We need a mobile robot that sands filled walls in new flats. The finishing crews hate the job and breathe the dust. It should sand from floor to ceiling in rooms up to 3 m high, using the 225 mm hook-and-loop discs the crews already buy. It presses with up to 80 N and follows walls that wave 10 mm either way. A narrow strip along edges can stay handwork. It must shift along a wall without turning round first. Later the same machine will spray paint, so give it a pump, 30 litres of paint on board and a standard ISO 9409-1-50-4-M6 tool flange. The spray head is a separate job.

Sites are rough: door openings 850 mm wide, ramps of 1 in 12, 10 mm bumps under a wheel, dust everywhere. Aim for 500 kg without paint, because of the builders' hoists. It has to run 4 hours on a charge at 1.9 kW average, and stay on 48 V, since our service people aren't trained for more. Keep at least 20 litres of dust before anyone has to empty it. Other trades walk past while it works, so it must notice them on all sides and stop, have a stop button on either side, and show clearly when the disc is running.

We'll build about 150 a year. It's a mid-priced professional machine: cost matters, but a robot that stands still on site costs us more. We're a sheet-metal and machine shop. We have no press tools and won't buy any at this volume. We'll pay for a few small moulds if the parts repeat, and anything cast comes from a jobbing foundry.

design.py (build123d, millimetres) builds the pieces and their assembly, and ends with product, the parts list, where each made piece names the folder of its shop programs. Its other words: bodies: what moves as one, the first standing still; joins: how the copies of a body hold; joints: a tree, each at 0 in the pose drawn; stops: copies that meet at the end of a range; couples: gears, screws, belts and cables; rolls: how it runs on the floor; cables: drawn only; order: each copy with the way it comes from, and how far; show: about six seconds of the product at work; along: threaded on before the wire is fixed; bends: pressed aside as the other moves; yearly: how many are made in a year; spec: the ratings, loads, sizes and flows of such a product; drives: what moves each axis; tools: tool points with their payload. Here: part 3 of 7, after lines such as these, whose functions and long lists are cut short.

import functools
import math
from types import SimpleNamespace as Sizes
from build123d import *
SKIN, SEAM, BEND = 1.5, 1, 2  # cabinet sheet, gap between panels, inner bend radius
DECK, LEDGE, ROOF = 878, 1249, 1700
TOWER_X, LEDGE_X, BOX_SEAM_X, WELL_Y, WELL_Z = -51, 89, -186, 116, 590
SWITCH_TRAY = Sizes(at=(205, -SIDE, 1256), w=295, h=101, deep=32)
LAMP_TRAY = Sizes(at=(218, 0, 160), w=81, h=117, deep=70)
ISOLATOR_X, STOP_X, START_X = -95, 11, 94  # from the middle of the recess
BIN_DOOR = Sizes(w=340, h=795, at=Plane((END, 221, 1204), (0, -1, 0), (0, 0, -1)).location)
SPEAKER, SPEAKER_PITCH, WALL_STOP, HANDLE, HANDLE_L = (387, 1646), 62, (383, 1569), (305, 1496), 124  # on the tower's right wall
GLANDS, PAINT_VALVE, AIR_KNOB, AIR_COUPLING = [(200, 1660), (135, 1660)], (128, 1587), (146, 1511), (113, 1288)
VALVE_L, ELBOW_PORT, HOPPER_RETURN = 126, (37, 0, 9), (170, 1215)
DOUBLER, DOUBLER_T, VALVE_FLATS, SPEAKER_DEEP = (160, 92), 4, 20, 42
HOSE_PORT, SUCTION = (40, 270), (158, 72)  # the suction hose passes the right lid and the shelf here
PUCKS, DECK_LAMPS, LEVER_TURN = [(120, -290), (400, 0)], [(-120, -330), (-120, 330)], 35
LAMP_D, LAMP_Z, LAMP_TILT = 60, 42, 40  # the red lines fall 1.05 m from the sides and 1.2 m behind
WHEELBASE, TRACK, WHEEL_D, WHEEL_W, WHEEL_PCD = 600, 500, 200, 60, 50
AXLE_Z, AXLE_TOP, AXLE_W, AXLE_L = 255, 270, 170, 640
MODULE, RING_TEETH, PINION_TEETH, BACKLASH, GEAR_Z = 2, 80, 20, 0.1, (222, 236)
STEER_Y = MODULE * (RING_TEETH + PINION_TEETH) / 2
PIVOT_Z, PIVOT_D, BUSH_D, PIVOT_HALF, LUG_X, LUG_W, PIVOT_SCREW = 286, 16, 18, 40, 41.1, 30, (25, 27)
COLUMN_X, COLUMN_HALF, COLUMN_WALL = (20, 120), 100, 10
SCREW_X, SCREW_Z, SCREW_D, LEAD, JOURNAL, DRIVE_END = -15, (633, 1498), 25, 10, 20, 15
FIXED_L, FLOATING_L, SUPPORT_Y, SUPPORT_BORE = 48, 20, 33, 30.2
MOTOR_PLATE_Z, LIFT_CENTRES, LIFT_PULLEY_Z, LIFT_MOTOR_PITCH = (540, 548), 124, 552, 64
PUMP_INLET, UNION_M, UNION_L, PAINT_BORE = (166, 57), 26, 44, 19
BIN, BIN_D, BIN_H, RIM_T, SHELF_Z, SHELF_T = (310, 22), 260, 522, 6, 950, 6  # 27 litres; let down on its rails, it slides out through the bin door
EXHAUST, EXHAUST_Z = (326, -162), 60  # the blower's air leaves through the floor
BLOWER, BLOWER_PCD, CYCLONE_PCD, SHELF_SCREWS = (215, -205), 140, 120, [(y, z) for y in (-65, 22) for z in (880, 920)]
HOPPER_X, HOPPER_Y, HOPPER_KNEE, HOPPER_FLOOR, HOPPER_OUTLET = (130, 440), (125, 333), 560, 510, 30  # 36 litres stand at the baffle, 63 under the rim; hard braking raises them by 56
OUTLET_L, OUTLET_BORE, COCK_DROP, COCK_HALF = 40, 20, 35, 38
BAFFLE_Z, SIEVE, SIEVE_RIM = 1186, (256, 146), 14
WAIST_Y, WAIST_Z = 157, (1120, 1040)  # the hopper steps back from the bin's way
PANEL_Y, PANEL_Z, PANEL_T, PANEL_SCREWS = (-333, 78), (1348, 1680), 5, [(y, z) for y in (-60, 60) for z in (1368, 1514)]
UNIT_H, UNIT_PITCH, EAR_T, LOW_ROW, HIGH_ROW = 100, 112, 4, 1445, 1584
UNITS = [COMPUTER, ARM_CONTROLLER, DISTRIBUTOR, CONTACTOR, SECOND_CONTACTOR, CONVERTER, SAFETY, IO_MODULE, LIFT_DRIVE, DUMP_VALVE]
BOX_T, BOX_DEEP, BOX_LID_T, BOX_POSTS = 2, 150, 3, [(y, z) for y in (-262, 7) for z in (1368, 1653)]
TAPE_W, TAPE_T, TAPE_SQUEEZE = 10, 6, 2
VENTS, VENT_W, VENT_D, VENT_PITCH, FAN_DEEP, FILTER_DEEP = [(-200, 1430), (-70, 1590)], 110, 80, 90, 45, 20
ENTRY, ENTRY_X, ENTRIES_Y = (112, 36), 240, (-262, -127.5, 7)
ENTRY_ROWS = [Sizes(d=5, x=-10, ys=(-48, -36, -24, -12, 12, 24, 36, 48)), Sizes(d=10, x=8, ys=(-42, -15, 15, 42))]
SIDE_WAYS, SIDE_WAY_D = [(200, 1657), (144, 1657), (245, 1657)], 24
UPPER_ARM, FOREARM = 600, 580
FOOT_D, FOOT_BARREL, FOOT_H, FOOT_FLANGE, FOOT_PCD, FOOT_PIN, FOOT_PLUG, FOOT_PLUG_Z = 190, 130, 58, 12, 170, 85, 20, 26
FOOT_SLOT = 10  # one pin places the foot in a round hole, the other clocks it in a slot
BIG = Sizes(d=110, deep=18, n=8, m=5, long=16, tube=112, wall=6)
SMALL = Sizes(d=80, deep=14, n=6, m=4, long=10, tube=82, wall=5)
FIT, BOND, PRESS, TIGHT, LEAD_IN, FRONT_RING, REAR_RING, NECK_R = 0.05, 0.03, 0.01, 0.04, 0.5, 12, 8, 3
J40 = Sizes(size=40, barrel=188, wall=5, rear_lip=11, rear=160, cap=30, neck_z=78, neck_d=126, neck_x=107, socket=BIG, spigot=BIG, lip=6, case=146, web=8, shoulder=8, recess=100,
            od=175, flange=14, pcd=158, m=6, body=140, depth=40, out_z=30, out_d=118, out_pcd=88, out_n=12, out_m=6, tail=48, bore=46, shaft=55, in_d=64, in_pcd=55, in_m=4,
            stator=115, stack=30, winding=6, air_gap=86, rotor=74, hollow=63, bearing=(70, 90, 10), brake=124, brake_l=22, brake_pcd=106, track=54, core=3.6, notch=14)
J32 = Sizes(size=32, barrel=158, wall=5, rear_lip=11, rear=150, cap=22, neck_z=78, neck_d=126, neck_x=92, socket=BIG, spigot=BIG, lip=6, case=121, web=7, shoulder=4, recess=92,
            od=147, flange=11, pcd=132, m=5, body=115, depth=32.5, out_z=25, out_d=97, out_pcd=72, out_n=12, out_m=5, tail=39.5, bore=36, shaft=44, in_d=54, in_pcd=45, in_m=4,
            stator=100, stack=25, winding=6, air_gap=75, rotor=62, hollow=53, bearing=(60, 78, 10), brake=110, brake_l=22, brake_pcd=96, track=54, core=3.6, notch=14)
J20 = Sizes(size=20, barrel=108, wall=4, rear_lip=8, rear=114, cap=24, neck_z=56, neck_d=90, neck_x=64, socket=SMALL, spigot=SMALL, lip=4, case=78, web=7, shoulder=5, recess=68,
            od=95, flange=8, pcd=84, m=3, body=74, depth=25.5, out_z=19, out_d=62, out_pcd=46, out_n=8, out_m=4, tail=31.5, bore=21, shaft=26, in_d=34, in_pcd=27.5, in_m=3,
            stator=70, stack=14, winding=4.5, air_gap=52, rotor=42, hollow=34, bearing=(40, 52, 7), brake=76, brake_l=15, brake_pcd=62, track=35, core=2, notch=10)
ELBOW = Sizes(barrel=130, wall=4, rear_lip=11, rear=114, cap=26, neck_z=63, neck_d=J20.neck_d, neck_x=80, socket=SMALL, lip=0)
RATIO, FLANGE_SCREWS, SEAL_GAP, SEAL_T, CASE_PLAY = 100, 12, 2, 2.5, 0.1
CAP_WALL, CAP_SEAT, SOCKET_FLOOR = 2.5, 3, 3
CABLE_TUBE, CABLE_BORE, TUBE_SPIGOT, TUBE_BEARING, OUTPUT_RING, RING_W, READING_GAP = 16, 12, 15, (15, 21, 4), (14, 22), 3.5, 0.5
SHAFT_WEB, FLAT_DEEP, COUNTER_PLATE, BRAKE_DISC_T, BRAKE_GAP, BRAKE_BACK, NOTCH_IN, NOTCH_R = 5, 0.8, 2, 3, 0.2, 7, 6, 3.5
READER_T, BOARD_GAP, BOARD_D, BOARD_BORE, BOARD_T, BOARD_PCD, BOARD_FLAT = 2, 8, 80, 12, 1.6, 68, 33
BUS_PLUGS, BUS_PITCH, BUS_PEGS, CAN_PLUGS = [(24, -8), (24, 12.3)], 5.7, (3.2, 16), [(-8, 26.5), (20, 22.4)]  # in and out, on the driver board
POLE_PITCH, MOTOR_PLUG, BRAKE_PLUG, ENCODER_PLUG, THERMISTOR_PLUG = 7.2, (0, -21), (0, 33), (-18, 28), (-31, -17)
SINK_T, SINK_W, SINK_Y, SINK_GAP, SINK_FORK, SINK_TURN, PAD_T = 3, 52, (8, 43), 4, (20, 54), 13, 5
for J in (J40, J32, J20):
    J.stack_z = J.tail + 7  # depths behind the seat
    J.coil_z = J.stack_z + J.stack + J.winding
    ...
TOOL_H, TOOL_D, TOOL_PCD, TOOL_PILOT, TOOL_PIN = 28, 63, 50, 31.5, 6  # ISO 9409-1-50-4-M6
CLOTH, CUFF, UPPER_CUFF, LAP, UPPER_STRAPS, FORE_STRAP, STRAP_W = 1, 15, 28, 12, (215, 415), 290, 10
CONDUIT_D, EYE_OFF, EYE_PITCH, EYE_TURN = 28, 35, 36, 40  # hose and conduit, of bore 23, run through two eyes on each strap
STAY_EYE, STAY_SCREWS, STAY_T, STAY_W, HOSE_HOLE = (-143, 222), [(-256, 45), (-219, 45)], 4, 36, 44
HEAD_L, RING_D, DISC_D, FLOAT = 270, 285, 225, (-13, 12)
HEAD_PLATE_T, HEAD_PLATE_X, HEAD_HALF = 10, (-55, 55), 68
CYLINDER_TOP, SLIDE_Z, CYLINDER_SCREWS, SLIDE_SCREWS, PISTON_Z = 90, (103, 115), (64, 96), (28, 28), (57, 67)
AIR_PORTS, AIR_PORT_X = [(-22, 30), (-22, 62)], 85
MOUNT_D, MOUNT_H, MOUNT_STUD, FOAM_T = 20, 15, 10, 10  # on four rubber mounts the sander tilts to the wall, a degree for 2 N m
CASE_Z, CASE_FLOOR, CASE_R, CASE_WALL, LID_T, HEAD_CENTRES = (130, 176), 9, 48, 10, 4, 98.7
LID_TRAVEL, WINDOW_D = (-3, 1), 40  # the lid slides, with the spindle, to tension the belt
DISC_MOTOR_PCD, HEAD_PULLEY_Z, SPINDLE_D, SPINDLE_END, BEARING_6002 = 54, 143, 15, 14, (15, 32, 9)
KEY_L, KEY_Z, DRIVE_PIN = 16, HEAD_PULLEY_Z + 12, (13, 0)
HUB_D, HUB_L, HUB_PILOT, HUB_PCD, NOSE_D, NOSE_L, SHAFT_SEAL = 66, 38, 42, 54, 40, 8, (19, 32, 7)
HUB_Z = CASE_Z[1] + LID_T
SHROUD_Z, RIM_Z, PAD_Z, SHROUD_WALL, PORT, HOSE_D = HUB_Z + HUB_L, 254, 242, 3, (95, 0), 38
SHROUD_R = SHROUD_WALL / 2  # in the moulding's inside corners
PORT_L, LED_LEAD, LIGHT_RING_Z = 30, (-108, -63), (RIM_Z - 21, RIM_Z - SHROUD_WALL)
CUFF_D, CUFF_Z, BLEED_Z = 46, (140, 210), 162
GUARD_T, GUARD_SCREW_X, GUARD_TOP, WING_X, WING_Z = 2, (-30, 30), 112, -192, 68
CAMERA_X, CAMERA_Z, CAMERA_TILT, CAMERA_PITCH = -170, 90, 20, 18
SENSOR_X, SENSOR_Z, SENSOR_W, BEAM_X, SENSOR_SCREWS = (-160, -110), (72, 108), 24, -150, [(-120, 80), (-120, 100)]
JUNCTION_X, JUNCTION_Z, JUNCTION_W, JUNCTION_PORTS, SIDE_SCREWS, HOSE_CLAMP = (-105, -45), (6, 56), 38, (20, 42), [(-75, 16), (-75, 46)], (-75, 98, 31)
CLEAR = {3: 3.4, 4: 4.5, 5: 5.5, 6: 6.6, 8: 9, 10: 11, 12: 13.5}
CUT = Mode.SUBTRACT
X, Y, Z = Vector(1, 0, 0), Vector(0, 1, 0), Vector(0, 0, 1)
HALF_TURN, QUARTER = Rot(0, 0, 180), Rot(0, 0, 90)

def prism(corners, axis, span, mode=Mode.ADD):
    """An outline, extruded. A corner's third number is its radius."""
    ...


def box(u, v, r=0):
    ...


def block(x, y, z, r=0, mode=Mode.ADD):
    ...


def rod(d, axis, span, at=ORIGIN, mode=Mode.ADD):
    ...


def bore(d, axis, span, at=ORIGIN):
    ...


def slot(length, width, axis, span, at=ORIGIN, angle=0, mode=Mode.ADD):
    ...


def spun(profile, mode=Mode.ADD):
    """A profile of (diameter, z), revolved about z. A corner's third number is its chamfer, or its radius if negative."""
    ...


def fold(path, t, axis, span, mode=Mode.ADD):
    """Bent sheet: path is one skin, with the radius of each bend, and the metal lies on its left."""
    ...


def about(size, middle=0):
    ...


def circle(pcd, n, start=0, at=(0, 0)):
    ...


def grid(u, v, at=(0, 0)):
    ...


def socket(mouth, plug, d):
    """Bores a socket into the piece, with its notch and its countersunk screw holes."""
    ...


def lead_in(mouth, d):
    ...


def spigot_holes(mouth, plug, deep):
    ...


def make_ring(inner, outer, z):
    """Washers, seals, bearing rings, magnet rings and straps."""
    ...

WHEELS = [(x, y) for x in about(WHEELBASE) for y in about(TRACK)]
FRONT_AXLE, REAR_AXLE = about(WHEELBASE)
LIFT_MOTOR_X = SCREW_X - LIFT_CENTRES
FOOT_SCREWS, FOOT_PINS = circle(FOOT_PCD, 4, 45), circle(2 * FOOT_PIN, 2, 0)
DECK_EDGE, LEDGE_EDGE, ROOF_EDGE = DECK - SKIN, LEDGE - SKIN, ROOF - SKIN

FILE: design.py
def make_cyclone():
    with BuildPart() as cyclone:
        spun([(70, 0), (136, 0), (136, 6), (76, 6), (100, 200), (100, 290), (44, 290), (44, 320), (38, 320), (38, 230), (44, 230), (44, 287), (94, 287), (94, 200)])
        inlet = Vector(SUCTION) - Vector(BIN)
        with BuildLine() as elbow:
            FilletPolyline((-12, 34, 262), inlet + Z * 262, inlet + Z * 200, radius=35)
        for d, mode in ((HOSE_D, Mode.ADD), (32, CUT)):
            with BuildSketch(Plane(inlet + Z * 200)):
                Circle(d / 2)
            sweep(path=elbow.line, mode=mode)
        bore(CLEAR[6], "z", (0, 6), circle(CYCLONE_PCD, 4, 45))
    return cyclone.part


def make_blower():
    with BuildPart() as blower:
        spun([(0, 0), (156, 0), (156, 6), (124, 6), (124, 200), (110, 210), (110, 245, -10), (0, 245)])
        rod(HOSE_D, "y", (50, 85), [(0, 170)])
        outlet = Vector(EXHAUST) - Vector(BLOWER)
        with BuildLine() as elbow:
            FilletPolyline(outlet, outlet + Z * EXHAUST_Z, Z * EXHAUST_Z, radius=35)
        with BuildSketch(Plane(outlet)):
            Circle(HOSE_D / 2)
        sweep(path=elbow.line)
        bore(CLEAR[6], "z", (0, 6), circle(BLOWER_PCD, 4, 45))
    return blower.part


DRAIN = (sum(HOPPER_X) / 2, (WAIST_Y + HOPPER_Y[1]) / 2)
SIEVE_AT = (DRAIN[0], sum(HOPPER_Y) / 2 + 5)
HOPPER_INNER = [(HOPPER_Y[0], LEDGE_EDGE), (HOPPER_Y[0], WAIST_Z[0], BEND + SKIN), (WAIST_Y, WAIST_Z[1], BEND),
    (WAIST_Y, HOPPER_KNEE, BEND + SKIN), (DRAIN[1] - 30, HOPPER_FLOOR, BEND + SKIN)]
HOPPER_OUTER = [(DRAIN[1] + 30, HOPPER_FLOOR, BEND + SKIN), (HOPPER_Y[1], HOPPER_KNEE, BEND + SKIN), (HOPPER_Y[1], LEDGE_EDGE)]


def make_hopper_side(inner):
    """With half of the floor."""
    seam = [(DRAIN[1], HOPPER_FLOOR)]
    with BuildPart() as side:
        fold(HOPPER_INNER + seam if inner else seam + HOPPER_OUTER, SKIN, "x", (HOPPER_X[0] + SKIN, HOPPER_X[1] - SKIN))
        bore(OUTLET_BORE, "z", (HOPPER_FLOOR, HOPPER_FLOOR + SKIN), [DRAIN])
        if inner:
            bore(16.3, "y", (HOPPER_Y[0], HOPPER_Y[0] + SKIN), [HOPPER_RETURN])
    return side.part


def make_hopper_end():
    with BuildPart() as end:
        prism(HOPPER_INNER + HOPPER_OUTER, "x", (0, SKIN))
    return end.part


def make_hopper_outlet():
    mouth = HOPPER_FLOOR - OUTLET_L
    with BuildPart() as outlet:
        add(make_ring(OUTLET_BORE, HOPPER_OUTLET, (mouth, HOPPER_FLOOR)))
        bore(22, "z", (mouth, mouth + 20))
    return outlet.part


def make_outlet_valve():
    """z = 0 is its sealing face. It shuts the hopper, or opens it to the pump (-x) or to the drain (+x), through which it is flushed."""
    ports = [(0, -COCK_DROP)]
    with BuildPart() as valve:
        spun([(0, 14), (22, 14), (22, 0), (32, 0), (32, -COCK_DROP), (0, -COCK_DROP)])
        block(about(44), about(40), about(40, -COCK_DROP), 4)
        rod(UNION_M, "x", about(2 * COCK_HALF), ports)
        rod(10, "y", (-30, 0), ports)
        block((-8, 80), (-33, -30), about(14, -COCK_DROP))
        bore(16, "z", (-COCK_DROP, 14))
        for x in ((-COCK_HALF, 10), (18, COCK_HALF)):
            bore(PAINT_BORE, "x", x, ports)
    return valve.part


def make_hose_union():
    """The crimped end of the suction hose; z = 0 is the sealing cone inside its nut."""
    with BuildPart() as union:
        with BuildSketch(Plane.XY.offset(-12)):
            RegularPolygon(16, 6, major_radius=False)
        extrude(amount=18)
        spun([(0, 6), (24, 6), (24, 12), (32, 12, 1), (32, UNION_L, 1), (0, UNION_L)])
        bore(UNION_M, "z", (-12, 0))
        bore(16, "z", (0, UNION_L))
    return union.part


def make_hopper_baffle():
    """It turns the paint back that sloshes, and carries the sieve."""
    z = (BAFFLE_Z, BAFFLE_Z + SKIN)
    with BuildPart() as baffle:
        block((HOPPER_X[0] + SKIN, HOPPER_X[1] - SKIN), (HOPPER_Y[0] + SKIN, HOPPER_Y[1] - SKIN), z)
        block(about(SIEVE[0] + 2, SIEVE_AT[0]), about(SIEVE[1] + 2, SIEVE_AT[1]), z, 10, CUT)
    return baffle.part


def make_sieve():
    """It lifts out through the open mouth."""
    with BuildPart() as sieve:
        block(*[about(size + 2 * SIEVE_RIM) for size in SIEVE], (0, 1), 12)
        block(*map(about, SIEVE), (-12, 0), 10)
        block(*[about(size - 2) for size in SIEVE], (-11, 1), 9, CUT)
        slot(SIEVE[1] - 20, 4, "z", (-12, -11), [(x, 0) for x in range(-110, 111, 10)], 90, CUT)
    return sieve.part


def make_panel():
    x = (COLUMN_X[1], COLUMN_X[1] + PANEL_T)
    with BuildPart() as panel:
        prism(box(PANEL_Y, PANEL_Z, 1), "x", x)
        bore(5, "x", x, BOX_POSTS)
        bore(CLEAR[6], "x", x, PANEL_SCREWS)
        bore(4, "x", x, [(unit.y, z) for unit in UNITS for z in about(UNIT_PITCH, unit.z)])
    return panel.part


PANEL_FACE = COLUMN_X[1] + PANEL_T
BOX_LID_X = PANEL_FACE + BOX_DEEP
BOX_X = (PANEL_FACE, BOX_LID_X - TAPE_T + TAPE_SQUEEZE)
box_outline = lambda grow: box(*[(low - grow, high + grow) for low, high in (PANEL_Y, PANEL_Z)], 3)


def make_box_wall():
    """Top and sides of the control box. The right side shields the terminals from the paint line."""
    (left, right), low, top = PANEL_Y, PANEL_Z[0] + BOX_T, PANEL_Z[1]
    with BuildPart() as wall:
        fold([(right, low), (right, top, BEND + BOX_T), (left, top, BEND + BOX_T), (left, low)], BOX_T, "x", BOX_X)
        bore(SIDE_WAY_D, "y", (right - BOX_T, right), SIDE_WAYS)
    return wall.part


def make_box_floor():
    z = (PANEL_Z[0], PANEL_Z[0] + BOX_T)
    with BuildPart() as floor:
        block(BOX_X, PANEL_Y, z)
        for y in ENTRIES_Y:
            block(about(ENTRY[1], ENTRY_X), about(ENTRY[0], y), z, 6, CUT)
    return floor.part


def make_box_lid():
    x = (BOX_LID_X, BOX_LID_X + BOX_LID_T)
    with BuildPart() as lid:
        prism(box_outline(2), "x", x)
        bore(CLEAR[5], "x", x, BOX_POSTS)
        bore(VENT_D, "x", x, VENTS)
        bore(CLEAR[4], "x", x, [p for at in VENTS for p in grid(VENT_PITCH, VENT_PITCH, at)])
    return lid.part


def make_box_gasket():
    x = (BOX_LID_X - TAPE_T, BOX_LID_X)
    with BuildPart() as gasket:
        prism(box_outline(2), "x", x)
        prism(box_outline(2 - TAPE_W), "x", x, CUT)
    return gasket.part


def make_cable_entry():
    """Each lead has a way of its own; the membranes that close on the leads are left off"""
    with BuildPart() as entry:
        for grow, z in ((8, (-4, 0)), (0, (0, BOX_T)), (2, (BOX_T, BOX_T + 3))):
            block(about(ENTRY[1] + grow), about(ENTRY[0] + grow), z, 6 + grow / 2)
        for row in ENTRY_ROWS:
            bore(row.d, "z", (-4, BOX_T + 3), [(row.x, y) for y in row.ys])
    return entry.part


def make_vent(deep, fan=False):
    """A louvred case on the lid; its filter mat and the fan's blades are left off"""
    with BuildPart() as vent:
        block(about(VENT_W), about(VENT_W), (0, deep), 6)
        bore(VENT_D, "z", (0, deep - 3))
        slot(VENT_D, 6, "z", (deep - 3, deep), [(0, y) for y in range(-30, 31, 10)], mode=CUT)
        if fan:
            rod(34, "z", (0, 25))
            block(about(VENT_D + 2), about(5), (0, 4))
        bore(4, "z", (0, 8), grid(VENT_PITCH, VENT_PITCH))
    return vent.part


def make_unit(unit):
    """A control unit with two ears; x = 0 is the mounting plate."""
    with BuildPart() as case:
        block((0, EAR_T), about(min(unit.w, 30)), about(UNIT_PITCH + 12))
        block((0, unit.deep), about(unit.w), about(UNIT_H), 3)
        for z in about(UNIT_H - 16):  # terminal rows
            block((unit.deep, unit.deep + 8), about(unit.w - 10), about(10, z))
        bore(CLEAR[4], "x", (0, EAR_T), [(0, z) for z in about(UNIT_PITCH)])
    return case.part


# ================================================================ arm
FOOT_MOUTH = Pos(0, 0, FOOT_H) * Rot(180, 0, 0)


def neck(J):
    """The mouth of a housing's neck; +z points into it."""
    return Pos(J.neck_x, 0, -J.neck_z) * Rot(0, -90, 0)


def cap_screws(J):
    return circle(J.barrel - J.rear_lip, 3, 60)


def sink_screws(J):
    """The wrist's bridges lose under 1 W, and need no sink."""
    return [circle(J.barrel - 2 * J.rear_lip + 9, 1, 90 + side * SINK_TURN)[0] for side in (-1, 1)] if J in (J40, J32) else []


def blend_neck(tee):
    fillet([edge for edge in tee.edges() if edge.geom_type == GeomType.BSPLINE], NECK_R)


def tee_inside(J, front_bore, front_ring, rear_bore, span, end):
    """The cored room. A flat on the neck's side leaves a wall behind the socket's floor."""
    ring, room, flat = -J.lip - front_ring, J.barrel - 2 * J.wall, J.neck_x - J.socket.deep - SOCKET_FLOOR
    with BuildPart() as core:
        spun([(0, span[1]), (front_bore, span[1]), (front_bore, ring), (room, ring - 6, -3), (room, REAR_RING + 6 - J.rear, -3),
            (rear_bore, REAR_RING - J.rear), (rear_bore, span[0]), (0, span[0])])
        if flat < room / 2:
            block((flat, J.barrel), about(J.barrel), span, mode=CUT)
            fillet(core.faces().filter_by(Plane.YZ).edges(), 2)
    add(core.part, mode=CUT)
    bore(J.socket.d - 6, "x", (0, end), [(0, -J.neck_z)])


def front_of(J):
    """Bore and length of the ring at a housing's front."""
    return (BIG.d - 6, BIG.deep + 3) if J is ELBOW else (J.case + FIT, FRONT_RING)


def make_housing(J):
    with BuildPart() as housing:
        rod(J.barrel, "z", (-J.rear, -J.lip))
        rod(J.neck_d, "x", (0, J.neck_x), [(0, -J.neck_z)])
        blend_neck(housing)
        tee_inside(J, *front_of(J), J.barrel - 2 * J.rear_lip, (-J.rear, 0), J.neck_x)
        socket(neck(J), J.socket, J.neck_d)
        lead_in(neck(J), J.socket.d)
        lead_in(Pos(0, 0, -J.lip) * Rot(180, 0, 0), BIG.d if J is ELBOW else J.case + FIT)
        if J is ELBOW:
            socket(Rot(180, 0, 0), BIG, J.barrel)
        else:
            bore(J.m, "z", (-J.lip - FRONT_RING - 6, 0), circle(J.pcd, FLANGE_SCREWS, 15))
        bore(3, "z", (-J.rear, 10 - J.rear), cap_screws(J))
        if sink_screws(J):
            bore(3, "z", (-J.rear, 8 - J.rear), sink_screws(J))
    return housing.part


def make_motor_case(J):
    """The rear bearing floats in its seat. The motor's leads lie in the notch while the case slides into its housing."""
    seat, bearing, shoulder = -J.stack_z - J.stack, J.bearing[1], 0.5 - J.bearing_z
    with BuildPart() as case:
        spun([(J.body + FIT, 0, 0.5), (J.barrel, 0, 0.5), (J.barrel, -J.lip), (J.case - CASE_PLAY, -J.lip), (J.case - CASE_PLAY, -J.brake_z, 1), (bearing + BOND, -J.brake_z, 0.5),
              (bearing + BOND, shoulder), (bearing - 5, shoulder), (bearing - 5, -J.wall_z), (J.stator - 3, -J.wall_z), (J.stator - 3, seat),
              (J.stator + FIT, seat), (J.stator + FIT, -J.depth - 1, 0.5), (J.body + FIT, -J.depth - 1)])
        bore(CLEAR[J.m], "z", (-J.lip, 0), circle(J.pcd, FLANGE_SCREWS, 15))
        bore(3, "z", (-J.brake_z, -J.wall_z), circle(J.brake_pcd, 3))
        block(about(J.notch), (J.stator / 2 - NOTCH_IN, J.case), (-J.brake_z, -J.notch_z), NOTCH_R, CUT)
    return case.part


def make_rotor_shaft(J, milled=True):
    """Its web holds the cable tube's bearing, and two flats at its end drive the brake disc."""
    collar, journal, web, ring = 2 - J.stack_z, J.bearing[0], -J.tail - SHAFT_WEB, RING_W - J.end_z
    _, seat, wide = TUBE_BEARING
    with BuildPart() as shaft:
        spun([(J.in_d + FIT, 3 - J.tail, 0.3), (J.rotor + 4, 3 - J.tail), (J.rotor + 4, collar), (J.rotor - BOND, collar), (J.rotor - BOND, -J.bearing_z),
              (journal + PRESS, -J.bearing_z), (journal + PRESS, 0.5 - J.brake_z), (journal - 0.2, -J.brake_z), (journal - 0.2, -J.end_z, 0.5),
              (J.hollow + 1, -J.end_z, 0.3), (J.hollow + 1, ring), (J.hollow, ring), (J.hollow, web), (seat - 2, web), (seat - 2, -J.tail - wide),
              (seat - PRESS, -J.tail - wide), (seat - PRESS, -J.tail, 0.3), (J.in_d + FIT, -J.tail)])
        bore(CLEAR[J.in_m], "z", (web, -J.tail), circle(J.in_pcd, 6))
        for side in (-1, 1) * milled:
            block(sorted((side * J.flats / 2, side * journal)), about(journal), (-J.end_z, -J.flat_z), mode=CUT)
    return shaft.part


def make_output_flange(J):
    plug, skirt = J.spigot, J.od + 1
    top = J.mouth + plug.deep - 0.5
    with BuildPart() as flange:
        spun([(skirt, SEAL_GAP), (J.barrel, SEAL_GAP), (J.barrel, J.mouth, 1), (plug.d - FIT, J.mouth), (plug.d - FIT, top, 1), (J.recess, top), (J.recess, J.out_z + J.web),
              (TUBE_SPIGOT, J.out_z + J.web), (TUBE_SPIGOT, J.out_z, 0.3), (J.out_d + FIT, J.out_z), (J.out_d + FIT, J.out_z - 2, 0.5), (skirt, J.out_z - 2)])
        bore(CLEAR[J.out_m], "z", (J.out_z, J.out_z + J.web), circle(J.out_pcd, J.out_n))
        spigot_holes(Pos(0, 0, J.mouth), plug, (plug.d - J.recess) / 2 + 1)
    return flange.part


def make_cable_tube(J):
    """Pressed into the output flange up to a shoulder, and steadied by a bearing; a second shoulder sets the encoder ring's gap."""
    front, end, journal, seat = J.out_z + J.web, READING_GAP - J.reader_z, TUBE_BEARING[0] - BOND, OUTPUT_RING[0] - BOND
    with BuildPart() as sleeve:
        spun([(CABLE_BORE, front), (TUBE_SPIGOT + TIGHT, front, 0.3), (TUBE_SPIGOT + TIGHT, J.out_z), (CABLE_TUBE, J.out_z), (CABLE_TUBE, 0.5 - J.tail), (journal, 0.5 - J.tail),
              (journal, end + RING_W + 1), (journal - 0.2, end + RING_W), (seat, end + RING_W), (seat, end, 0.3), (CABLE_BORE, end)])
    return sleeve.part


def screw_notches(J, width, z):
    """Rounded notches that open outward round a cap's screws, from z to its top, with draft."""
    with BuildSketch(Plane.XY.offset(z)) as notches:
        with PolarLocations((J.barrel - J.rear_lip) / 2 + 5, 3, 60):
            SlotCenterToCenter(10, width)
    extrude(notches.sketch, J.cap, dir=-Z, taper=-1.5, mode=CUT)


def make_cap(J):
    """z = 0 is the housing's rear face."""
    t = CAP_WALL
    with BuildPart() as cap:
        spun([(0, 0), (J.barrel, 0), (J.barrel - 4, -J.cap, -16), (0, -J.cap)])
        screw_notches(J, 6.6, -CAP_SEAT)
        with BuildPart(mode=CUT):
            spun([(0, 0), (J.barrel - 2 * t, 0), (J.barrel - 4 - 2 * t, t - J.cap, t - 16), (0, t - J.cap)])
            screw_notches(J, 6.6 + 2 * t, 0)
        bore(CLEAR[3], "z", (-CAP_SEAT, 0), cap_screws(J))
    return cap.part


def make_reducer_housing(J):
    with BuildPart() as case:
        spun([(J.shaft + 0.4, -J.depth), (J.body, -J.depth, 0.8), (J.body, 0), (J.od, 0), (J.od, J.flange), (J.body, J.flange),
            (J.body, J.out_z - 3), (J.out_d + 0.4, J.out_z - 3), (J.out_d + 0.4, 2), (J.shaft + 0.4, 2)])
        bore(CLEAR[J.m], "z", (0, J.flange), circle(J.pcd, FLANGE_SCREWS, 15))
    return case.part


def make_reducer_output(J):
    with BuildPart() as output:
        spun([(J.shaft + 0.4, 2.2), (J.out_d, 2.2), (J.out_d, J.out_z, 0.5), (J.shaft + 0.4, J.out_z)])
        bore(J.out_m, "z", (J.out_z - 1.5 * J.out_m, J.out_z), circle(J.out_pcd, J.out_n))
    return output.part


def make_wave_generator(J):
    with BuildPart() as shaft:
        spun([(J.bore, -J.tail), (J.in_d, -J.tail), (J.in_d, -J.depth - 0.3), (J.shaft, -J.depth - 0.3), (J.shaft, J.out_z - 1), (J.bore, J.out_z - 1)])
        bore(J.in_m, "z", (-J.tail, 1.5 * J.in_m - J.tail), circle(J.in_pcd, 6))
    return shaft.part


def make_stator(J):
    front, rear = -J.stack_z, -J.stack_z - J.stack
    coil, inner = J.stator - 5, J.air_gap + 2.6
    with BuildPart() as stator:
        spun([(J.air_gap, front), (inner, front), (inner, front + J.winding), (coil, front + J.winding, 1.5), (coil, front), (J.stator, front),
              (J.stator, rear), (coil, rear), (coil, rear - J.winding, 1.5), (inner, rear - J.winding), (inner, rear), (J.air_gap, rear)])
    return stator.part


def make_rotor(J):
    return make_ring(J.rotor, J.air_gap - 1.2, (-J.stack_z - J.stack - 2, 2 - J.stack_z))

def make_brake_body(J):
    """Its springs clamp the disc between armature and counter plate."""
    hole, room, plate, back = J.bearing[0] + 2, J.brake_pcd - 8, -J.brake_z - COUNTER_PLATE, BRAKE_BACK - J.reader_z
    armature = plate - BRAKE_DISC_T - 2 * BRAKE_GAP
    with BuildPart() as brake:
        spun([(hole, -J.brake_z), (J.brake, -J.brake_z), (J.brake, -J.reader_z), (J.track + 2, -J.reader_z), (J.track + 2, back), (hole, back),
              (hole, armature), (room, armature), (room, plate), (hole, plate)])
        bore(CLEAR[3], "z", (-J.reader_z, -J.brake_z), circle(J.brake_pcd, 3))
        bore(6.2, "z", (-J.reader_z, -J.brake_z - 6), circle(J.brake_pcd, 3))
        bore(3, "z", (-J.reader_z, back), circle(BOARD_PCD, 3, 60))
    return brake.part


def make_brake_disc(J):
    """It floats along the shaft's two flats."""
    face = -J.brake_z - COUNTER_PLATE - BRAKE_GAP
    with BuildPart() as disc:
        rod(J.brake_pcd - 9, "z", (face - BRAKE_DISC_T, face))
        with BuildSketch(Plane.XY.offset(face)):
            Circle(J.bearing[0] / 2)
            Rectangle(J.flats + 2 * FIT, J.brake, mode=Mode.INTERSECT)
        extrude(amount=-BRAKE_DISC_T, mode=CUT)
    return disc.part


def make_motor_encoder_ring(J):
    with BuildPart() as ring:
        rod(J.hollow + 1 - BOND, "z", (-J.end_z, RING_W - J.end_z))
        rod(J.track, "z", (READING_GAP - J.reader_z, -J.end_z))
        bore(J.track - 6, "z", (-J.reader_z, RING_W - J.end_z))
    return ring.part


def make_encoder_reader():
    with BuildPart() as reader:
        rod(76, "z", (-READER_T, 0))
        bore(CABLE_BORE, "z", (-READER_T, 0))
        bore(3.2, "z", (-READER_T, 0), circle(BOARD_PCD, 3, 60))
    return reader.part


def make_driver_board():
    with BuildPart() as board:
        rod(BOARD_D, "z", (0, BOARD_T))
        block((BOARD_FLAT, BOARD_D), about(BOARD_D), (0, BOARD_T), mode=CUT)  # the cable to the next joint passes here
        bore(BOARD_BORE, "z", (0, BOARD_T))
        bore(3.2, "z", (0, BOARD_T), circle(BOARD_PCD, 3, 60))
        bore(3, "z", (0, BOARD_T), [(x + BUS_PEGS[0], at) for x, y in BUS_PLUGS for at in about(BUS_PEGS[1], y)])  # pegs of the Mega-Fit sockets
    return board.part


def make_heat_sink(J):
    """It leads the bridge's heat from under the board to the housing's machined rim; the motor's leads pass between its fingers."""
    face, back = SINK_GAP - J.board_z, -J.rear - SINK_T
    with BuildPart() as sink:
        fold([(SINK_Y[0], face), (SINK_Y[1], face, SINK_T), (SINK_Y[1], back, 2 * SINK_T), (J.barrel / 2, back)], SINK_T, "x", about(SINK_W))
        rod(J.barrel - 2 * CAP_WALL - 2, "z", (back, 0), mode=Mode.INTERSECT)
        block(about(SINK_FORK[0]), (SINK_FORK[1], J.barrel), (back, -J.rear), 3, CUT)
        bore(9, "z", (face, face + SINK_T), circle(BOARD_PCD, 1, 60))
        bore(CLEAR[3], "z", (back, -J.rear), sink_screws(J))
    return sink.part


def make_thermal_pad():
    """z = 0 is the sink's face. The motor socket's pins stand in its window."""
    with BuildPart() as pad:
        block(about(26), (SINK_Y[0], SINK_Y[0] + 29), (-PAD_T, 0))
        slot(2 * POLE_PITCH + 7, 7, "z", (-PAD_T, 0), [(0, -MOTOR_PLUG[1])], mode=CUT)
    return pad.part


def make_arm_foot():
    with BuildPart() as foot:
        spun([(40, 0), (FOOT_D, 0, 0.5), (FOOT_D, FOOT_FLANGE, 1), (FOOT_BARREL, FOOT_FLANGE), (FOOT_BARREL, FOOT_H, 0.5),
            (BIG.d, FOOT_H, 0.5), (BIG.d, FOOT_FLANGE), (40, FOOT_FLANGE)])
        socket(FOOT_MOUTH, BIG, FOOT_BARREL)
        bore(CLEAR[8], "z", (0, FOOT_FLANGE), FOOT_SCREWS)
        bore(8 + FIT, "z", (0, FOOT_FLANGE), FOOT_PINS[:1])
        slot(FOOT_SLOT, 8 + FIT, "z", (0, FOOT_FLANGE), FOOT_PINS[1:], mode=CUT)
        bore(FOOT_PLUG, "y", (0, FOOT_BARREL / 2), [(0, FOOT_PLUG_Z)])
    return foot.part


def make_arm_plug():
    """Socket and plug of the arm's cable; z = 0 is the foot's skin."""
    with BuildPart() as plug:
        spun([(0, -10), (FOOT_PLUG, -10), (FOOT_PLUG, 0), (26, 0), (26, 16, 1), (20, 16), (17, 27), (0, 27)])
    return plug.part


def make_arm_tube(plug, length):
    with BuildPart() as link:
        end = [(plug.tube - 2 * plug.wall, 0.5), (plug.d - FIT, 0.5, 1), (plug.d - FIT, plug.deep), (plug.tube, plug.deep)]
        spun(end + [(d, length - z, *edge) for d, z, *edge in end[::-1]])
        for mouth in (Pos(0, 0, plug.deep) * Rot(180, 0, 0), Pos(0, 0, length - plug.deep)):
            spigot_holes(mouth, plug, plug.wall + 1)
    return link.part


def make_upper_arm_tube():
    return make_arm_tube(BIG, UPPER_ARM - J40.neck_x - J32.neck_x + 2 * BIG.deep)


def make_forearm_tube():
    return make_arm_tube(SMALL, FOREARM - ELBOW.neck_x - J20.neck_x + 2 * SMALL.deep)


def make_tool_flange():
    with BuildPart() as flange:
        spun([(SMALL.d, 0, 0.5), (J20.neck_d, 0), (J20.neck_d, TOOL_H - 6, 3), (TOOL_D, TOOL_H - 6), (TOOL_D, TOOL_H, 0.5),
            (TOOL_PILOT, TOOL_H, 0.5), (TOOL_PILOT, SMALL.deep + 4), (SMALL.d, SMALL.deep + 4)])
        socket(Location(), SMALL, J20.neck_d)
        bore(6, "z", (0, TOOL_H), circle(TOOL_PCD, 4, 45))
        bore(TOOL_PIN, "z", (TOOL_H - 7, TOOL_H), [(TOOL_PCD / 2, 0)])
    return flange.part


# ---------------------------------------------------------------- sleeve: rows of (place along the axis, radius, depth of the folds)
# The sewn panels lie in even folds, and each link has a section of its own, so that it can be shaped on a form
# At each joint one section's cuff lies on the output flange, and the next one's elastic hem laps over it
def hood(J, end, sag=0, loose=6.5, hem=None, spare=4):
    """sag: how far the spare cloth hangs out, toward -x. hem: its first rows, if it laps over a thicker neighbour. spare: room over the cap."""
    r, top = J.barrel / 2, -J.rear - J.cap - spare
    along = lambda share: end + (top + 24 - end) * share
    baggy = [(along(k / 6), r + loose - k % 2, min(4, loose - 2), sag * share) for k, share in zip(range(2, 6), (0.2, 0.7, 1, 0.7))]
    return [*(hem or [(end, r + CLOTH, 0), (along(0.05), r + 2.5, 0.5), (along(0.14), r + loose - 1, 1.5)]), *baggy,
        (along(1), r + loose - 2, 2, sag / 5), (top + 8, r - 2, 1), (top, r - 13, 0.5)]


def cuff(J, start, end):
    return [(z, J.barrel / 2, 0) for z in (start, end)]


def between_straps(rows, place):
    ends = [k for k, row in enumerate(rows) if row[2] == 0]
    return [(rows[a:b + 1], place, False) for a, b in zip(ends, ends[1:])]


FOOT_CLOTH = [(FOOT_FLANGE, FOOT_D / 2 - 2, 0), (18, 95, 0.5), (26, 96, 2), (36, 92, 3), (47, 84, 1.5), *cuff(J32, FOOT_H - 1, FOOT_H + J32.shoulder + 2 + LAP)]
SHOULDER_NECK = [(0, 72, 0), (35, 77, 1), (70, 90, 0.5), *cuff(J40, J32.neck_x - 2, J32.neck_x + J40.mouth - UPPER_CUFF + LAP)]
WRIST_NECK = [(0, 49, 0), (30, 51, 1), (50, 53.5, 0.5), *cuff(J20, J20.neck_x - 2, J20.neck_x + J20.mouth - CUFF + LAP)]
UPPER_CLOTH = [(0, 76, 0), (70, 77, 3), (115, 71, 4), (152, 64, 4), (188, 59, 2), (UPPER_STRAPS[0], BIG.tube / 2, 0), (245, 59, 2), (315, 62, 4),
    (385, 59, 2), (UPPER_STRAPS[1], BIG.tube / 2, 0), (445, 61, 2), (490, 67, 2), (540, 68, 2), (UPPER_ARM, 66, 0)]
FORE_CLOTH = [(0, 54, 0), (60, 57, 3), (110, 55, 4), (180, 48, 4), (255, 44, 2), (FORE_STRAP, SMALL.tube / 2, 0),
    (325, 44, 2), (400, 47, 4), (470, 49, 3), (525, 50, 2), (FOREARM, 49, 0)]
ELBOW_CUFF = J32.mouth - UPPER_CUFF + LAP
ELBOW_HEM = [(ELBOW_CUFF, 83.5, 0), (4, 83.5, 0.2), (-8, 81, 1)]
SLEEVES = {  # rows, place of their axis, closed at the far end
    "foot": between_straps(FOOT_CLOTH, Location()),
    "shoulder": [(hood(J32, J32.out_z - 2, spare=22), Location(), True), *between_straps(SHOULDER_NECK, Pos(0, 0, -J32.neck_z) * Rot(0, 90, 0))],
    "upper arm": [(hood(J40, UPPER_CUFF, 35), Location(), True), *between_straps(UPPER_CLOTH, Pos(0, 0, -J40.neck_z) * Rot(0, 90, 0)),
        (hood(J32, UPPER_CUFF + J40.neck_z - J32.neck_z, loose=5), Pos(UPPER_ARM, 0, J32.neck_z - J40.neck_z), True)],
    "forearm": [(hood(ELBOW, ELBOW_CUFF, hem=ELBOW_HEM), Location(), True), *between_straps(FORE_CLOTH, Pos(0, 0, -ELBOW.neck_z) * Rot(0, 90, 0)),
        (hood(J20, ELBOW_CUFF + ELBOW.neck_z - J20.neck_z), Pos(FOREARM, 0, J20.neck_z - ELBOW.neck_z), True)],
    "wrist": [(hood(J20, CUFF, 23), Location(), True), *between_straps(WRIST_NECK, Pos(0, 0, -J20.neck_z) * Rot(0, 90, 0))],
}


def draped(rows, grow, closed):
    """Cloth round an axis, with slanting folds that die out at the two seams."""
    way = math.copysign(1, rows[-1][0] - rows[0][0])
    rows = [*rows[:-1], (rows[-1][0] + way * grow * closed, *rows[-1][1:])]
    sections = []
    for k, (z, r, folds, *sag) in enumerate(rows):
        points = []
        for step in range(36):
            a = math.radians(10 * step + 95)
            b = math.acos(math.cos(a))
            wave = (0.65 * math.sin(8 * b + 1.3 * k) + 0.35 * math.sin(13 * b - 1.9 * k)) * math.sin(a) ** 2
            points.append(Vector(math.cos(a), math.sin(a)) * (r + grow + folds * wave) + Z * z - X * sum(sag) * min(0, math.cos(a)) ** 2)
        sections.append(Wire([Edge.make_spline(points, periodic=True, parameters=list(range(37)))]))
    return Solid.make_loft(sections)


@functools.cache
def sleeve_body(name, grow=0):
    first, *rest = [place * draped(rows, grow, closed) for rows, place, closed in SLEEVES[name]]
    return first.fuse(*rest) if rest else first


@functools.cache
def make_sleeve(name, left=True):
    """Half of a link's sleeve; the two halves are sewn together round the link."""
    with BuildPart() as half:
        if left:
            add(sleeve_body(name, CLOTH))
            add(sleeve_body(name), mode=CUT)
            split(bisect_by=Plane.XZ, keep=Keep.TOP)
        else:
            add(make_sleeve(name, True))
            mirror(about=Plane.XZ, mode=Mode.REPLACE)
    return half.part


def hose_eyes(axis, places, wide, wall):
    """Two eyes side by side, for the hose and the conduit."""
    for grow, mode in ((2 * wall, Mode.ADD), (0, CUT)):
        for d, at in zip((HOSE_D, CONDUIT_D), places):
            rod(d + grow, axis, about(wide), [at], mode)


def make_strap(plug, crosswise=False):
    """About a link's tube, with its hose holder toward +y."""
    inner, y = plug.tube + 2 * CLOTH, plug.tube / 2 + EYE_OFF
    with BuildPart() as strap:
        rod(inner + 6, "z", about(STRAP_W))
        block(about(STRAP_W), (0, y), about(STRAP_W))
        block(about(22), (-inner / 2 - 7, 0), about(STRAP_W), 2)  # buckle
        bore(inner, "z", about(STRAP_W))
        hose_eyes(*(("x", [(y, 0), (y, -EYE_PITCH)]) if crosswise else ("z", [(0, y), (-EYE_PITCH, y)])), STRAP_W, 3)
    return strap.part


def make_hose_stay():
    """It carries the hose's loop on the bracket, so that the lift's stroke doesn't pull at the arm."""
    (x, y), z, half = STAY_SCREWS[0], (0, STAY_T), STAY_W / 2
    near, far = about(STAY_W, STAY_EYE[0])
    with BuildPart() as stay:
        prism([(x - 12, y - half, 4), (far, y - half, 30), (far, STAY_EYE[1]), (near, STAY_EYE[1]), (near, y + half, 20), (x - 12, y + half, 4)], "z", z)
        rod(HOSE_HOLE + 24, "z", z, [STAY_EYE])
        bore(HOSE_HOLE, "z", z, [STAY_EYE])
        bore(CLEAR[6], "z", z, STAY_SCREWS)
    return stay.part


# ================================================================ sanding head
TOOL_SCREWS = circle(TOOL_PCD, 4, 45)
DISC_MOTOR = (-HEAD_CENTRES, 0)
LID_SCREWS = [(x, y) for x in (0, -HEAD_CENTRES / 2, -HEAD_CENTRES) for y in about(2 * CASE_R - CASE_WALL)]
CAMERA_SCREWS = circle(CAMERA_PITCH, 2, 90 + CAMERA_TILT, (CAMERA_X, CAMERA_Z))
CAMERA_THREADS = [(side * HEAD_HALF, side * (HEAD_HALF - 8)) for side in (-1, 1)]
GUARD_Y = HEAD_HALF + GUARD_T
JUNCTION_Y = -GUARD_Y - JUNCTION_W / 2
HEAD_PLUG, SUCTION_HOLES, FOAM_Z = (sum(JUNCTION_X) / 2, JUNCTION_Y, -24), circle(130, 8), HEAD_L - 1 - FOAM_T
GUARD_SCREWS = [(x, HEAD_PLATE_T / 2) for x in GUARD_SCREW_X]
BEARING_Z = (HUB_Z - 4, SHROUD_Z - BEARING_6002[2])


def make_head_plate():
    z = (0, HEAD_PLATE_T)
    with BuildPart() as plate:
        block(HEAD_PLATE_X, about(2 * HEAD_HALF), z, 12)
        rod(TOOL_PILOT - FIT, "z", (-4, 0))
        bore(CLEAR[6], "z", z, TOOL_SCREWS)
        bore(11, "z", (3.5, HEAD_PLATE_T), TOOL_SCREWS)
        bore(TOOL_PIN + FIT, "z", z, [(TOOL_PCD / 2, 0)])
        bore(5, "z", z, grid(*CYLINDER_SCREWS))
        for y in ((-HEAD_HALF, 10 - HEAD_HALF), (HEAD_HALF - 10, HEAD_HALF)):
            bore(4, "y", y, GUARD_SCREWS)
    return plate.part


def make_head_guard():
    """A side plate of the float cylinder, with a wing for the sensors."""
    y, heel = (0, GUARD_T), JUNCTION_X[0] - 5
    with BuildPart() as guard:
        prism([(heel, 0, 6), (HEAD_PLATE_X[1], 0, 10), (HEAD_PLATE_X[1], GUARD_TOP, 10), (WING_X, GUARD_TOP, 8), (WING_X, WING_Z, 8), (heel, WING_Z, 10)], "y", y)
        slot(44, 9, "y", y, [(x, 72) for x in range(-40, 41, 20)], 90, CUT)
        bore(CLEAR[4], "y", y, GUARD_SCREWS + SENSOR_SCREWS + SIDE_SCREWS + CAMERA_SCREWS)
    return guard.part


def make_cylinder_body():
    with BuildPart() as body:
        block(about(48), about(116), (HEAD_PLATE_T, CYLINDER_TOP), 4)
        block(about(CYLINDER_SCREWS[0] + 12), about(116), (HEAD_PLATE_T, HEAD_PLATE_T + 8), 4)
        bore(CLEAR[5], "z", (HEAD_PLATE_T, HEAD_PLATE_T + 8), grid(*CYLINDER_SCREWS))
        bore(16.1, "z", (HEAD_PLATE_T + 10, CYLINDER_TOP), [(0, -40), (0, 40)])
        bore(25.1, "z", [z + stroke for z, stroke in zip(PISTON_Z, FLOAT)])  # the piston's room
        bore(12.1, "z", (PISTON_Z[1], CYLINDER_TOP))
        rod(9, "x", (24, AIR_PORT_X), AIR_PORTS)  # throttles
        rod(14, "x", (AIR_PORT_X - 24, AIR_PORT_X - 4), AIR_PORTS)
    return body.part


def make_cylinder_slide():
    with BuildPart() as slide:
        block(about(48), about(110), SLIDE_Z, 4)
        rod(16, "z", (35, SLIDE_Z[0]), [(0, -40), (0, 40)])
        rod(12, "z", (PISTON_Z[1], SLIDE_Z[0]))
        rod(25, "z", PISTON_Z)
        bore(6, "z", SLIDE_Z, grid(*SLIDE_SCREWS))
    return slide.part


def make_rubber_mount():
    with BuildPart() as mount:
        rod(MOUNT_D, "z", (0, MOUNT_H))
        rod(6, "z", (-MOUNT_STUD, 0))
        bore(6, "z", (MOUNT_H - 7, MOUNT_H))
    return mount.part


def case_outline(r, z, mode=Mode.ADD):
    slot(HEAD_CENTRES + 2 * r, 2 * r, "z", z, [(-HEAD_CENTRES / 2, 0)], mode=mode)


def make_belt_case():
    floor = (CASE_Z[0], CASE_Z[0] + CASE_FLOOR)
    with BuildPart() as case:
        case_outline(CASE_R, CASE_Z)
        case_outline(CASE_R - CASE_WALL, (floor[1], CASE_Z[1]), CUT)
        bore(38.4, "z", floor, [DISC_MOTOR])
        for holes, m in ((grid(*SLIDE_SCREWS), 6), (circle(DISC_MOTOR_PCD, 4, 45, DISC_MOTOR), 4)):
            bore(CLEAR[m], "z", floor, holes)
            bore(2 * m, "z", (floor[0] + 4, floor[1]), holes)
        bore(4, "z", (CASE_Z[1] - 10, CASE_Z[1]), LID_SCREWS)
    return case.part


def make_case_lid():
    z = (CASE_Z[1], HUB_Z)
    with BuildPart() as lid:
        case_outline(CASE_R, z)
        bore(HUB_PILOT + 0.3, "z", z)
        bore(CLEAR[4], "z", z, circle(HUB_PCD, 4, 45))
        slot(CLEAR[4] + LID_TRAVEL[1] - LID_TRAVEL[0], CLEAR[4], "z", z, [(x - sum(LID_TRAVEL) / 2, y) for x, y in LID_SCREWS], mode=CUT)
        bore(WINDOW_D, "z", z, [DISC_MOTOR])  # the belt is led onto the motor's pulley, and tried, through here
    return lid.part


def make_lid_plug():
    with BuildPart() as plug:
        spun([(0, 1.5), (WINDOW_D + 6, 1.5, 1), (WINDOW_D + 6, 0), (WINDOW_D, 0), (WINDOW_D, -LID_T), (WINDOW_D + 1.2, -LID_T), (WINDOW_D - 1, -LID_T - 2),
              (WINDOW_D - 3, -LID_T - 2), (WINDOW_D - 3, 0), (0, 0)])
    return plug.part


def make_spindle_housing():
    _, outer, wide = BEARING_6002
    rear, front, seat = *BEARING_Z, outer + BOND
    with BuildPart() as housing:
        spun([(seat, rear, 0.5), (HUB_PILOT, rear, 0.5), (HUB_PILOT, HUB_Z), (HUB_D, HUB_Z), (HUB_D, SHROUD_Z, 0.5), (NOSE_D - 0.3, SHROUD_Z),
            (NOSE_D - 0.3, SHROUD_Z + NOSE_L, 0.5), (seat, SHROUD_Z + NOSE_L, 0.5), (seat, front), (outer - 4, front), (outer - 4, rear + wide), (seat, rear + wide)])
        bore(4, "z", (HUB_Z, HUB_Z + 11), circle(HUB_PCD, 4, 45))
        bore(4, "z", (SHROUD_Z - 11, SHROUD_Z), circle(HUB_PCD, 4))
    return housing.part


def make_spindle(stock=0):
    """stock: what the lathe leaves on the journal and the seal's track for the grinder."""
    end, journal, track = SPINDLE_END - BOND, SPINDLE_D + PRESS + stock, SHAFT_SEAL[0] + stock
    with BuildPart() as spindle:
        spun([(0, HEAD_PULLEY_Z), (end, HEAD_PULLEY_Z, 0.5), (end, HEAD_PULLEY_Z + 28), (journal, HEAD_PULLEY_Z + 28, 0.3),
            (journal, SHROUD_Z), (track, SHROUD_Z, 0.5 + stock / 2), (track, PAD_Z - 8), (38, PAD_Z - 8), (38, PAD_Z, 0.5), (0, PAD_Z)])
        bore(8, "z", (PAD_Z - 20, PAD_Z))
        bore(4, "z", (PAD_Z - 5, PAD_Z), [DRIVE_PIN])
        slot(KEY_L, 5, "x", (SPINDLE_END / 2 - 3, SPINDLE_END), [(0, KEY_Z)], 90, CUT)
    return spindle.part


def make_shaft_seal():
    """Its lip looks toward the dust."""
    shaft, seat, wide = SHAFT_SEAL
    with BuildPart() as seal:
        spun([(shaft + 1, 0), (seat + 0.2, 0, 0.5), (seat + 0.2, wide), (seat - 3, wide), (seat - 3, 2), (shaft + 3.5, 2), (shaft + 3, wide - 1), (shaft - 0.3, wide - 1)])
    return seal.part


def make_parallel_key():
    with BuildPart() as parallel_key:
        slot(KEY_L, 5 + 2 * PRESS, "z", (0, 5))
        chamfer(parallel_key.faces().filter_by(Plane.XY).edges(), 0.3)
    return parallel_key.part


def make_disc_motor():
    with BuildPart() as motor:
        spun([(0, -98), (58, -98, 3), (58, -80), (66, -80), (66, 0), (38, 0), (38, 3), (0, 3)])
        bore(20.4, "z", (-20, 3))
        bore(4, "z", (-10, 0), circle(DISC_MOTOR_PCD, 4, 45))
    return motor.part


def make_shroud():
    t, r, knee, rim = SHROUD_WALL, SHROUD_R, DISC_D + 10, RIM_Z
    upright = (Align.CENTER, Align.CENTER, Align.MIN)
    with BuildPart() as shroud:
        spun([(0, SHROUD_Z), (150, SHROUD_Z), (knee + 2 * t - 1, rim - 24, -5), (knee + 2 * t, rim - t, -r), (RING_D - 0.3, rim - t), (RING_D, rim + 4), (0, rim + 4)])
        with Locations((*PORT, SHROUD_Z - PORT_L)):
            Cone(HOSE_D / 2 - 0.4, HOSE_D / 2 + 0.4, PORT_L + 14, align=upright)
            fillet(shroud.edges(Select.NEW), r)
            Cone(HOSE_D / 2 - t - 0.4, HOSE_D / 2 - t + 0.4, PORT_L + 15, align=upright, mode=CUT)
        spun([(0, SHROUD_Z + t), (149, SHROUD_Z + t), (knee - 1, rim - 21.7, -2), (knee, rim, -r - t), (RING_D - 6, rim, -r), (RING_D - 5.8, rim + 4), (0, rim + 4)], CUT)
        bore(NOSE_D, "z", (SHROUD_Z, SHROUD_Z + t))
        bore(CLEAR[4], "z", (SHROUD_Z, SHROUD_Z + t), circle(HUB_PCD, 4))
    return shroud.part


def make_brush_ring():
    inner, outer = DISC_D + 24, RING_D - 6.4
    with BuildPart() as brush:
        spun([(inner, RIM_Z), (outer, RIM_Z, -SHROUD_R), (outer, HEAD_L), (inner, HEAD_L)])
    return brush.part


def make_light_ring():
    inner, (top, seat) = DISC_D + 10 + 2 * SHROUD_WALL, LIGHT_RING_Z
    with BuildPart() as ring:
        spun([(RING_D - 3, seat), (RING_D - 8, seat - 11, -8), (inner + 12, top, -5), (inner, top), (inner, top + 2.5),
            (inner + 10.5, top + 2.5, -2.5), (RING_D - 12.8, seat - 10, -5.5), (RING_D - 8.2, seat)])
        bore(4, "z", LIGHT_RING_Z, [LED_LEAD])
    return ring.part


def make_sanding_pad():
    with BuildPart() as pad:
        spun([(CLEAR[8], PAD_Z), (70, PAD_Z), (DISC_D - 10, PAD_Z + 10), (DISC_D, FOAM_Z), (20, FOAM_Z), (20, PAD_Z + 6), (CLEAR[8], PAD_Z + 6)])
        bore(12, "z", (PAD_Z, HEAD_L), SUCTION_HOLES)
        bore(4.2, "z", (PAD_Z, PAD_Z + 6), [DRIVE_PIN])
    return pad.part


def make_foam_pad():
    z = (FOAM_Z, FOAM_Z + FOAM_T)
    with BuildPart() as foam:
        rod(DISC_D, "z", z)
        bore(20, "z", z)
        bore(12, "z", z, SUCTION_HOLES)
    return foam.part


def make_abrasive_disc():
    with BuildPart() as disc:
        rod(DISC_D, "z", (HEAD_L - 1, HEAD_L))
        bore(12, "z", (HEAD_L - 1, HEAD_L), SUCTION_HOLES)
    return disc.part


def make_distance_sensor():
    with BuildPart() as sensor:
        prism(box(SENSOR_X, SENSOR_Z, 3), "y", about(SENSOR_W))
        bore(12, "z", (SENSOR_Z[1] - 1, SENSOR_Z[1]), [(BEAM_X, 0)])  # window
        bore(4, "y", about(SENSOR_W), SENSOR_SCREWS)
    return sensor.part


def make_camera():
    """A bar that looks along +z, screwed between the guards' wings."""
    with BuildPart() as camera:
        prism(box(about(28), about(32), 5), "y", about(2 * HEAD_HALF))
        rod(14, "z", (16, 18), [(0, y) for y in (-48, 0, 48)])
        for y in CAMERA_THREADS:
            bore(4, "y", sorted(y), [(0, z) for z in about(CAMERA_PITCH)])
    return camera.part


def make_junction_box():
    """The conduit plugs into its back. The head's leads leave by two glands below, its air by two fittings on top."""
    ports = [(JUNCTION_Y, z) for z in JUNCTION_PORTS]
    with BuildPart() as junction:
        prism(box(JUNCTION_X, JUNCTION_Z, 4), "y", about(JUNCTION_W, JUNCTION_Y))
        rod(17, "x", (JUNCTION_X[0] - 15, JUNCTION_X[0]), ports)
        rod(9, "x", (JUNCTION_X[1], JUNCTION_X[1] + 12), ports)
        rod(CONDUIT_D + 6, "z", (HEAD_PLUG[2], JUNCTION_Z[0]), [HEAD_PLUG[:2]])
        bore(4, "y", (-GUARD_Y - 8, -GUARD_Y), SIDE_SCREWS)
    return junction.part


def make_hose_clamp():
    x, y, z = HOSE_CLAMP
    with BuildPart() as clamp:
        prism(box((GUARD_Y, y), about(HOSE_D + 4, z)), "x", about(16, x))
        rod(HOSE_D + 8, "x", about(16, x), [(y, z)])
        bore(HOSE_D, "x", about(16, x), [(y, z)])
        bore(4, "y", (GUARD_Y, GUARD_Y + 8), SIDE_SCREWS)
    return clamp.part


def make_hose_cuff():
    """It is pushed onto the shroud's port, and the hose turns in it."""
    mouth = SHROUD_Z - PORT_L
    with BuildPart() as cuff:
        spun([(32, CUFF_Z[0]), (CUFF_D, CUFF_Z[0], 2), (CUFF_D, CUFF_Z[1], 1), (HOSE_D - 2.2, CUFF_Z[1], 1), (HOSE_D - 2.6, mouth), (32, mouth)])
        rod(24, "x", (17, CUFF_D / 2 + 1), [(0, BLEED_Z)])
    return cuff.part


def make_bleed_knob():
    with BuildPart() as knob:
        spun([(0, 0), (44, 0), (44, 10, -3), (0, 10)])
        bore(5, "z", (0, 10), circle(47, 12))
    return knob.part


# ================================================================ where things stand
MODULES = [Pos(x, y) * Rot(0, 0, 180 * (y > 0)) for x, y in WHEELS]
HUBS = [module * Pos(0, 0, WHEEL_D / 2) * Rot(-90, 0, 0) for module in MODULES]
PINIONS = [module * Pos(0, STEER_Y) * Rot(0, 0, 180 / PINION_TEETH) for module in MODULES]
STEERERS = [Pos(pinion.position.X, pinion.position.Y, AXLE_TOP) * Rot(0, 0, 180 * (pinion.position.X > 0)) for pinion in PINIONS]
PIVOT = Pos(FRONT_AXLE, 0, PIVOT_Z)
PIN = PIVOT * Rot(0, 90, 0)
SCREW_AXIS, LIFT_MOTOR = Pos(SCREW_X, 0), Pos(LIFT_MOTOR_X, 0, MOTOR_PLATE_Z[0])
SUPPORTS = [SCREW_AXIS * Pos(0, 0, SCREW_Z[0] - FIXED_L / 2), SCREW_AXIS * Pos(0, 0, SCREW_Z[1] + FLOATING_L / 2)]
TOWER_WALL = lambda at: Plane((at[0], WELL_Y, at[1]), X, Y).location * HALF_TURN
BEHIND = Pos(0, 0, -SKIN) * Rot(180, 0, 0)
RECESS = lambda tray, x=0: Pos(tray.at) * Plane((x, tray.deep, 0), X, -Y).location
STOP_BUTTONS = [RECESS(SWITCH_TRAY, STOP_X), TOWER_WALL(WALL_STOP)]
AERIALS = [Pos(*at, ROOF) for at in PUCKS]
NUTTED = [TOWER_WALL(PAINT_VALVE), TOWER_WALL(AIR_KNOB), TOWER_WALL(AIR_COUPLING), *AERIALS]
PANEL_NUTS = [fitting * seat for fitting, seat in zip(NUTTED, (Pos(0, 0, -DOUBLER_T) * BEHIND, BEHIND, Location(), BEHIND, BEHIND))]
HOSE_ELBOWS = [Plane((x, y, z), port, -Y).location for (x, z), y, port in ((PAINT_VALVE, WELL_Y - 14, X), (HOPPER_RETURN, HOPPER_Y[0], -X))]
LAMP_RECESS = BIN_DOOR.at * Pos(LAMP_TRAY.at)
LAMPS = [Pos(*DECK_LAMPS[0], DECK), Pos(*DECK_LAMPS[1], DECK) * HALF_TURN, LAMP_RECESS * Pos(0, LAMP_TRAY.deep / 2, LAMP_TRAY.h / 2) * Rot(0, 180, 0)]
LAMP_HEADS = [yoke * Pos(0, 0, LAMP_Z) * Rot(90 + LAMP_TILT, 0, 0) for yoke in LAMPS]
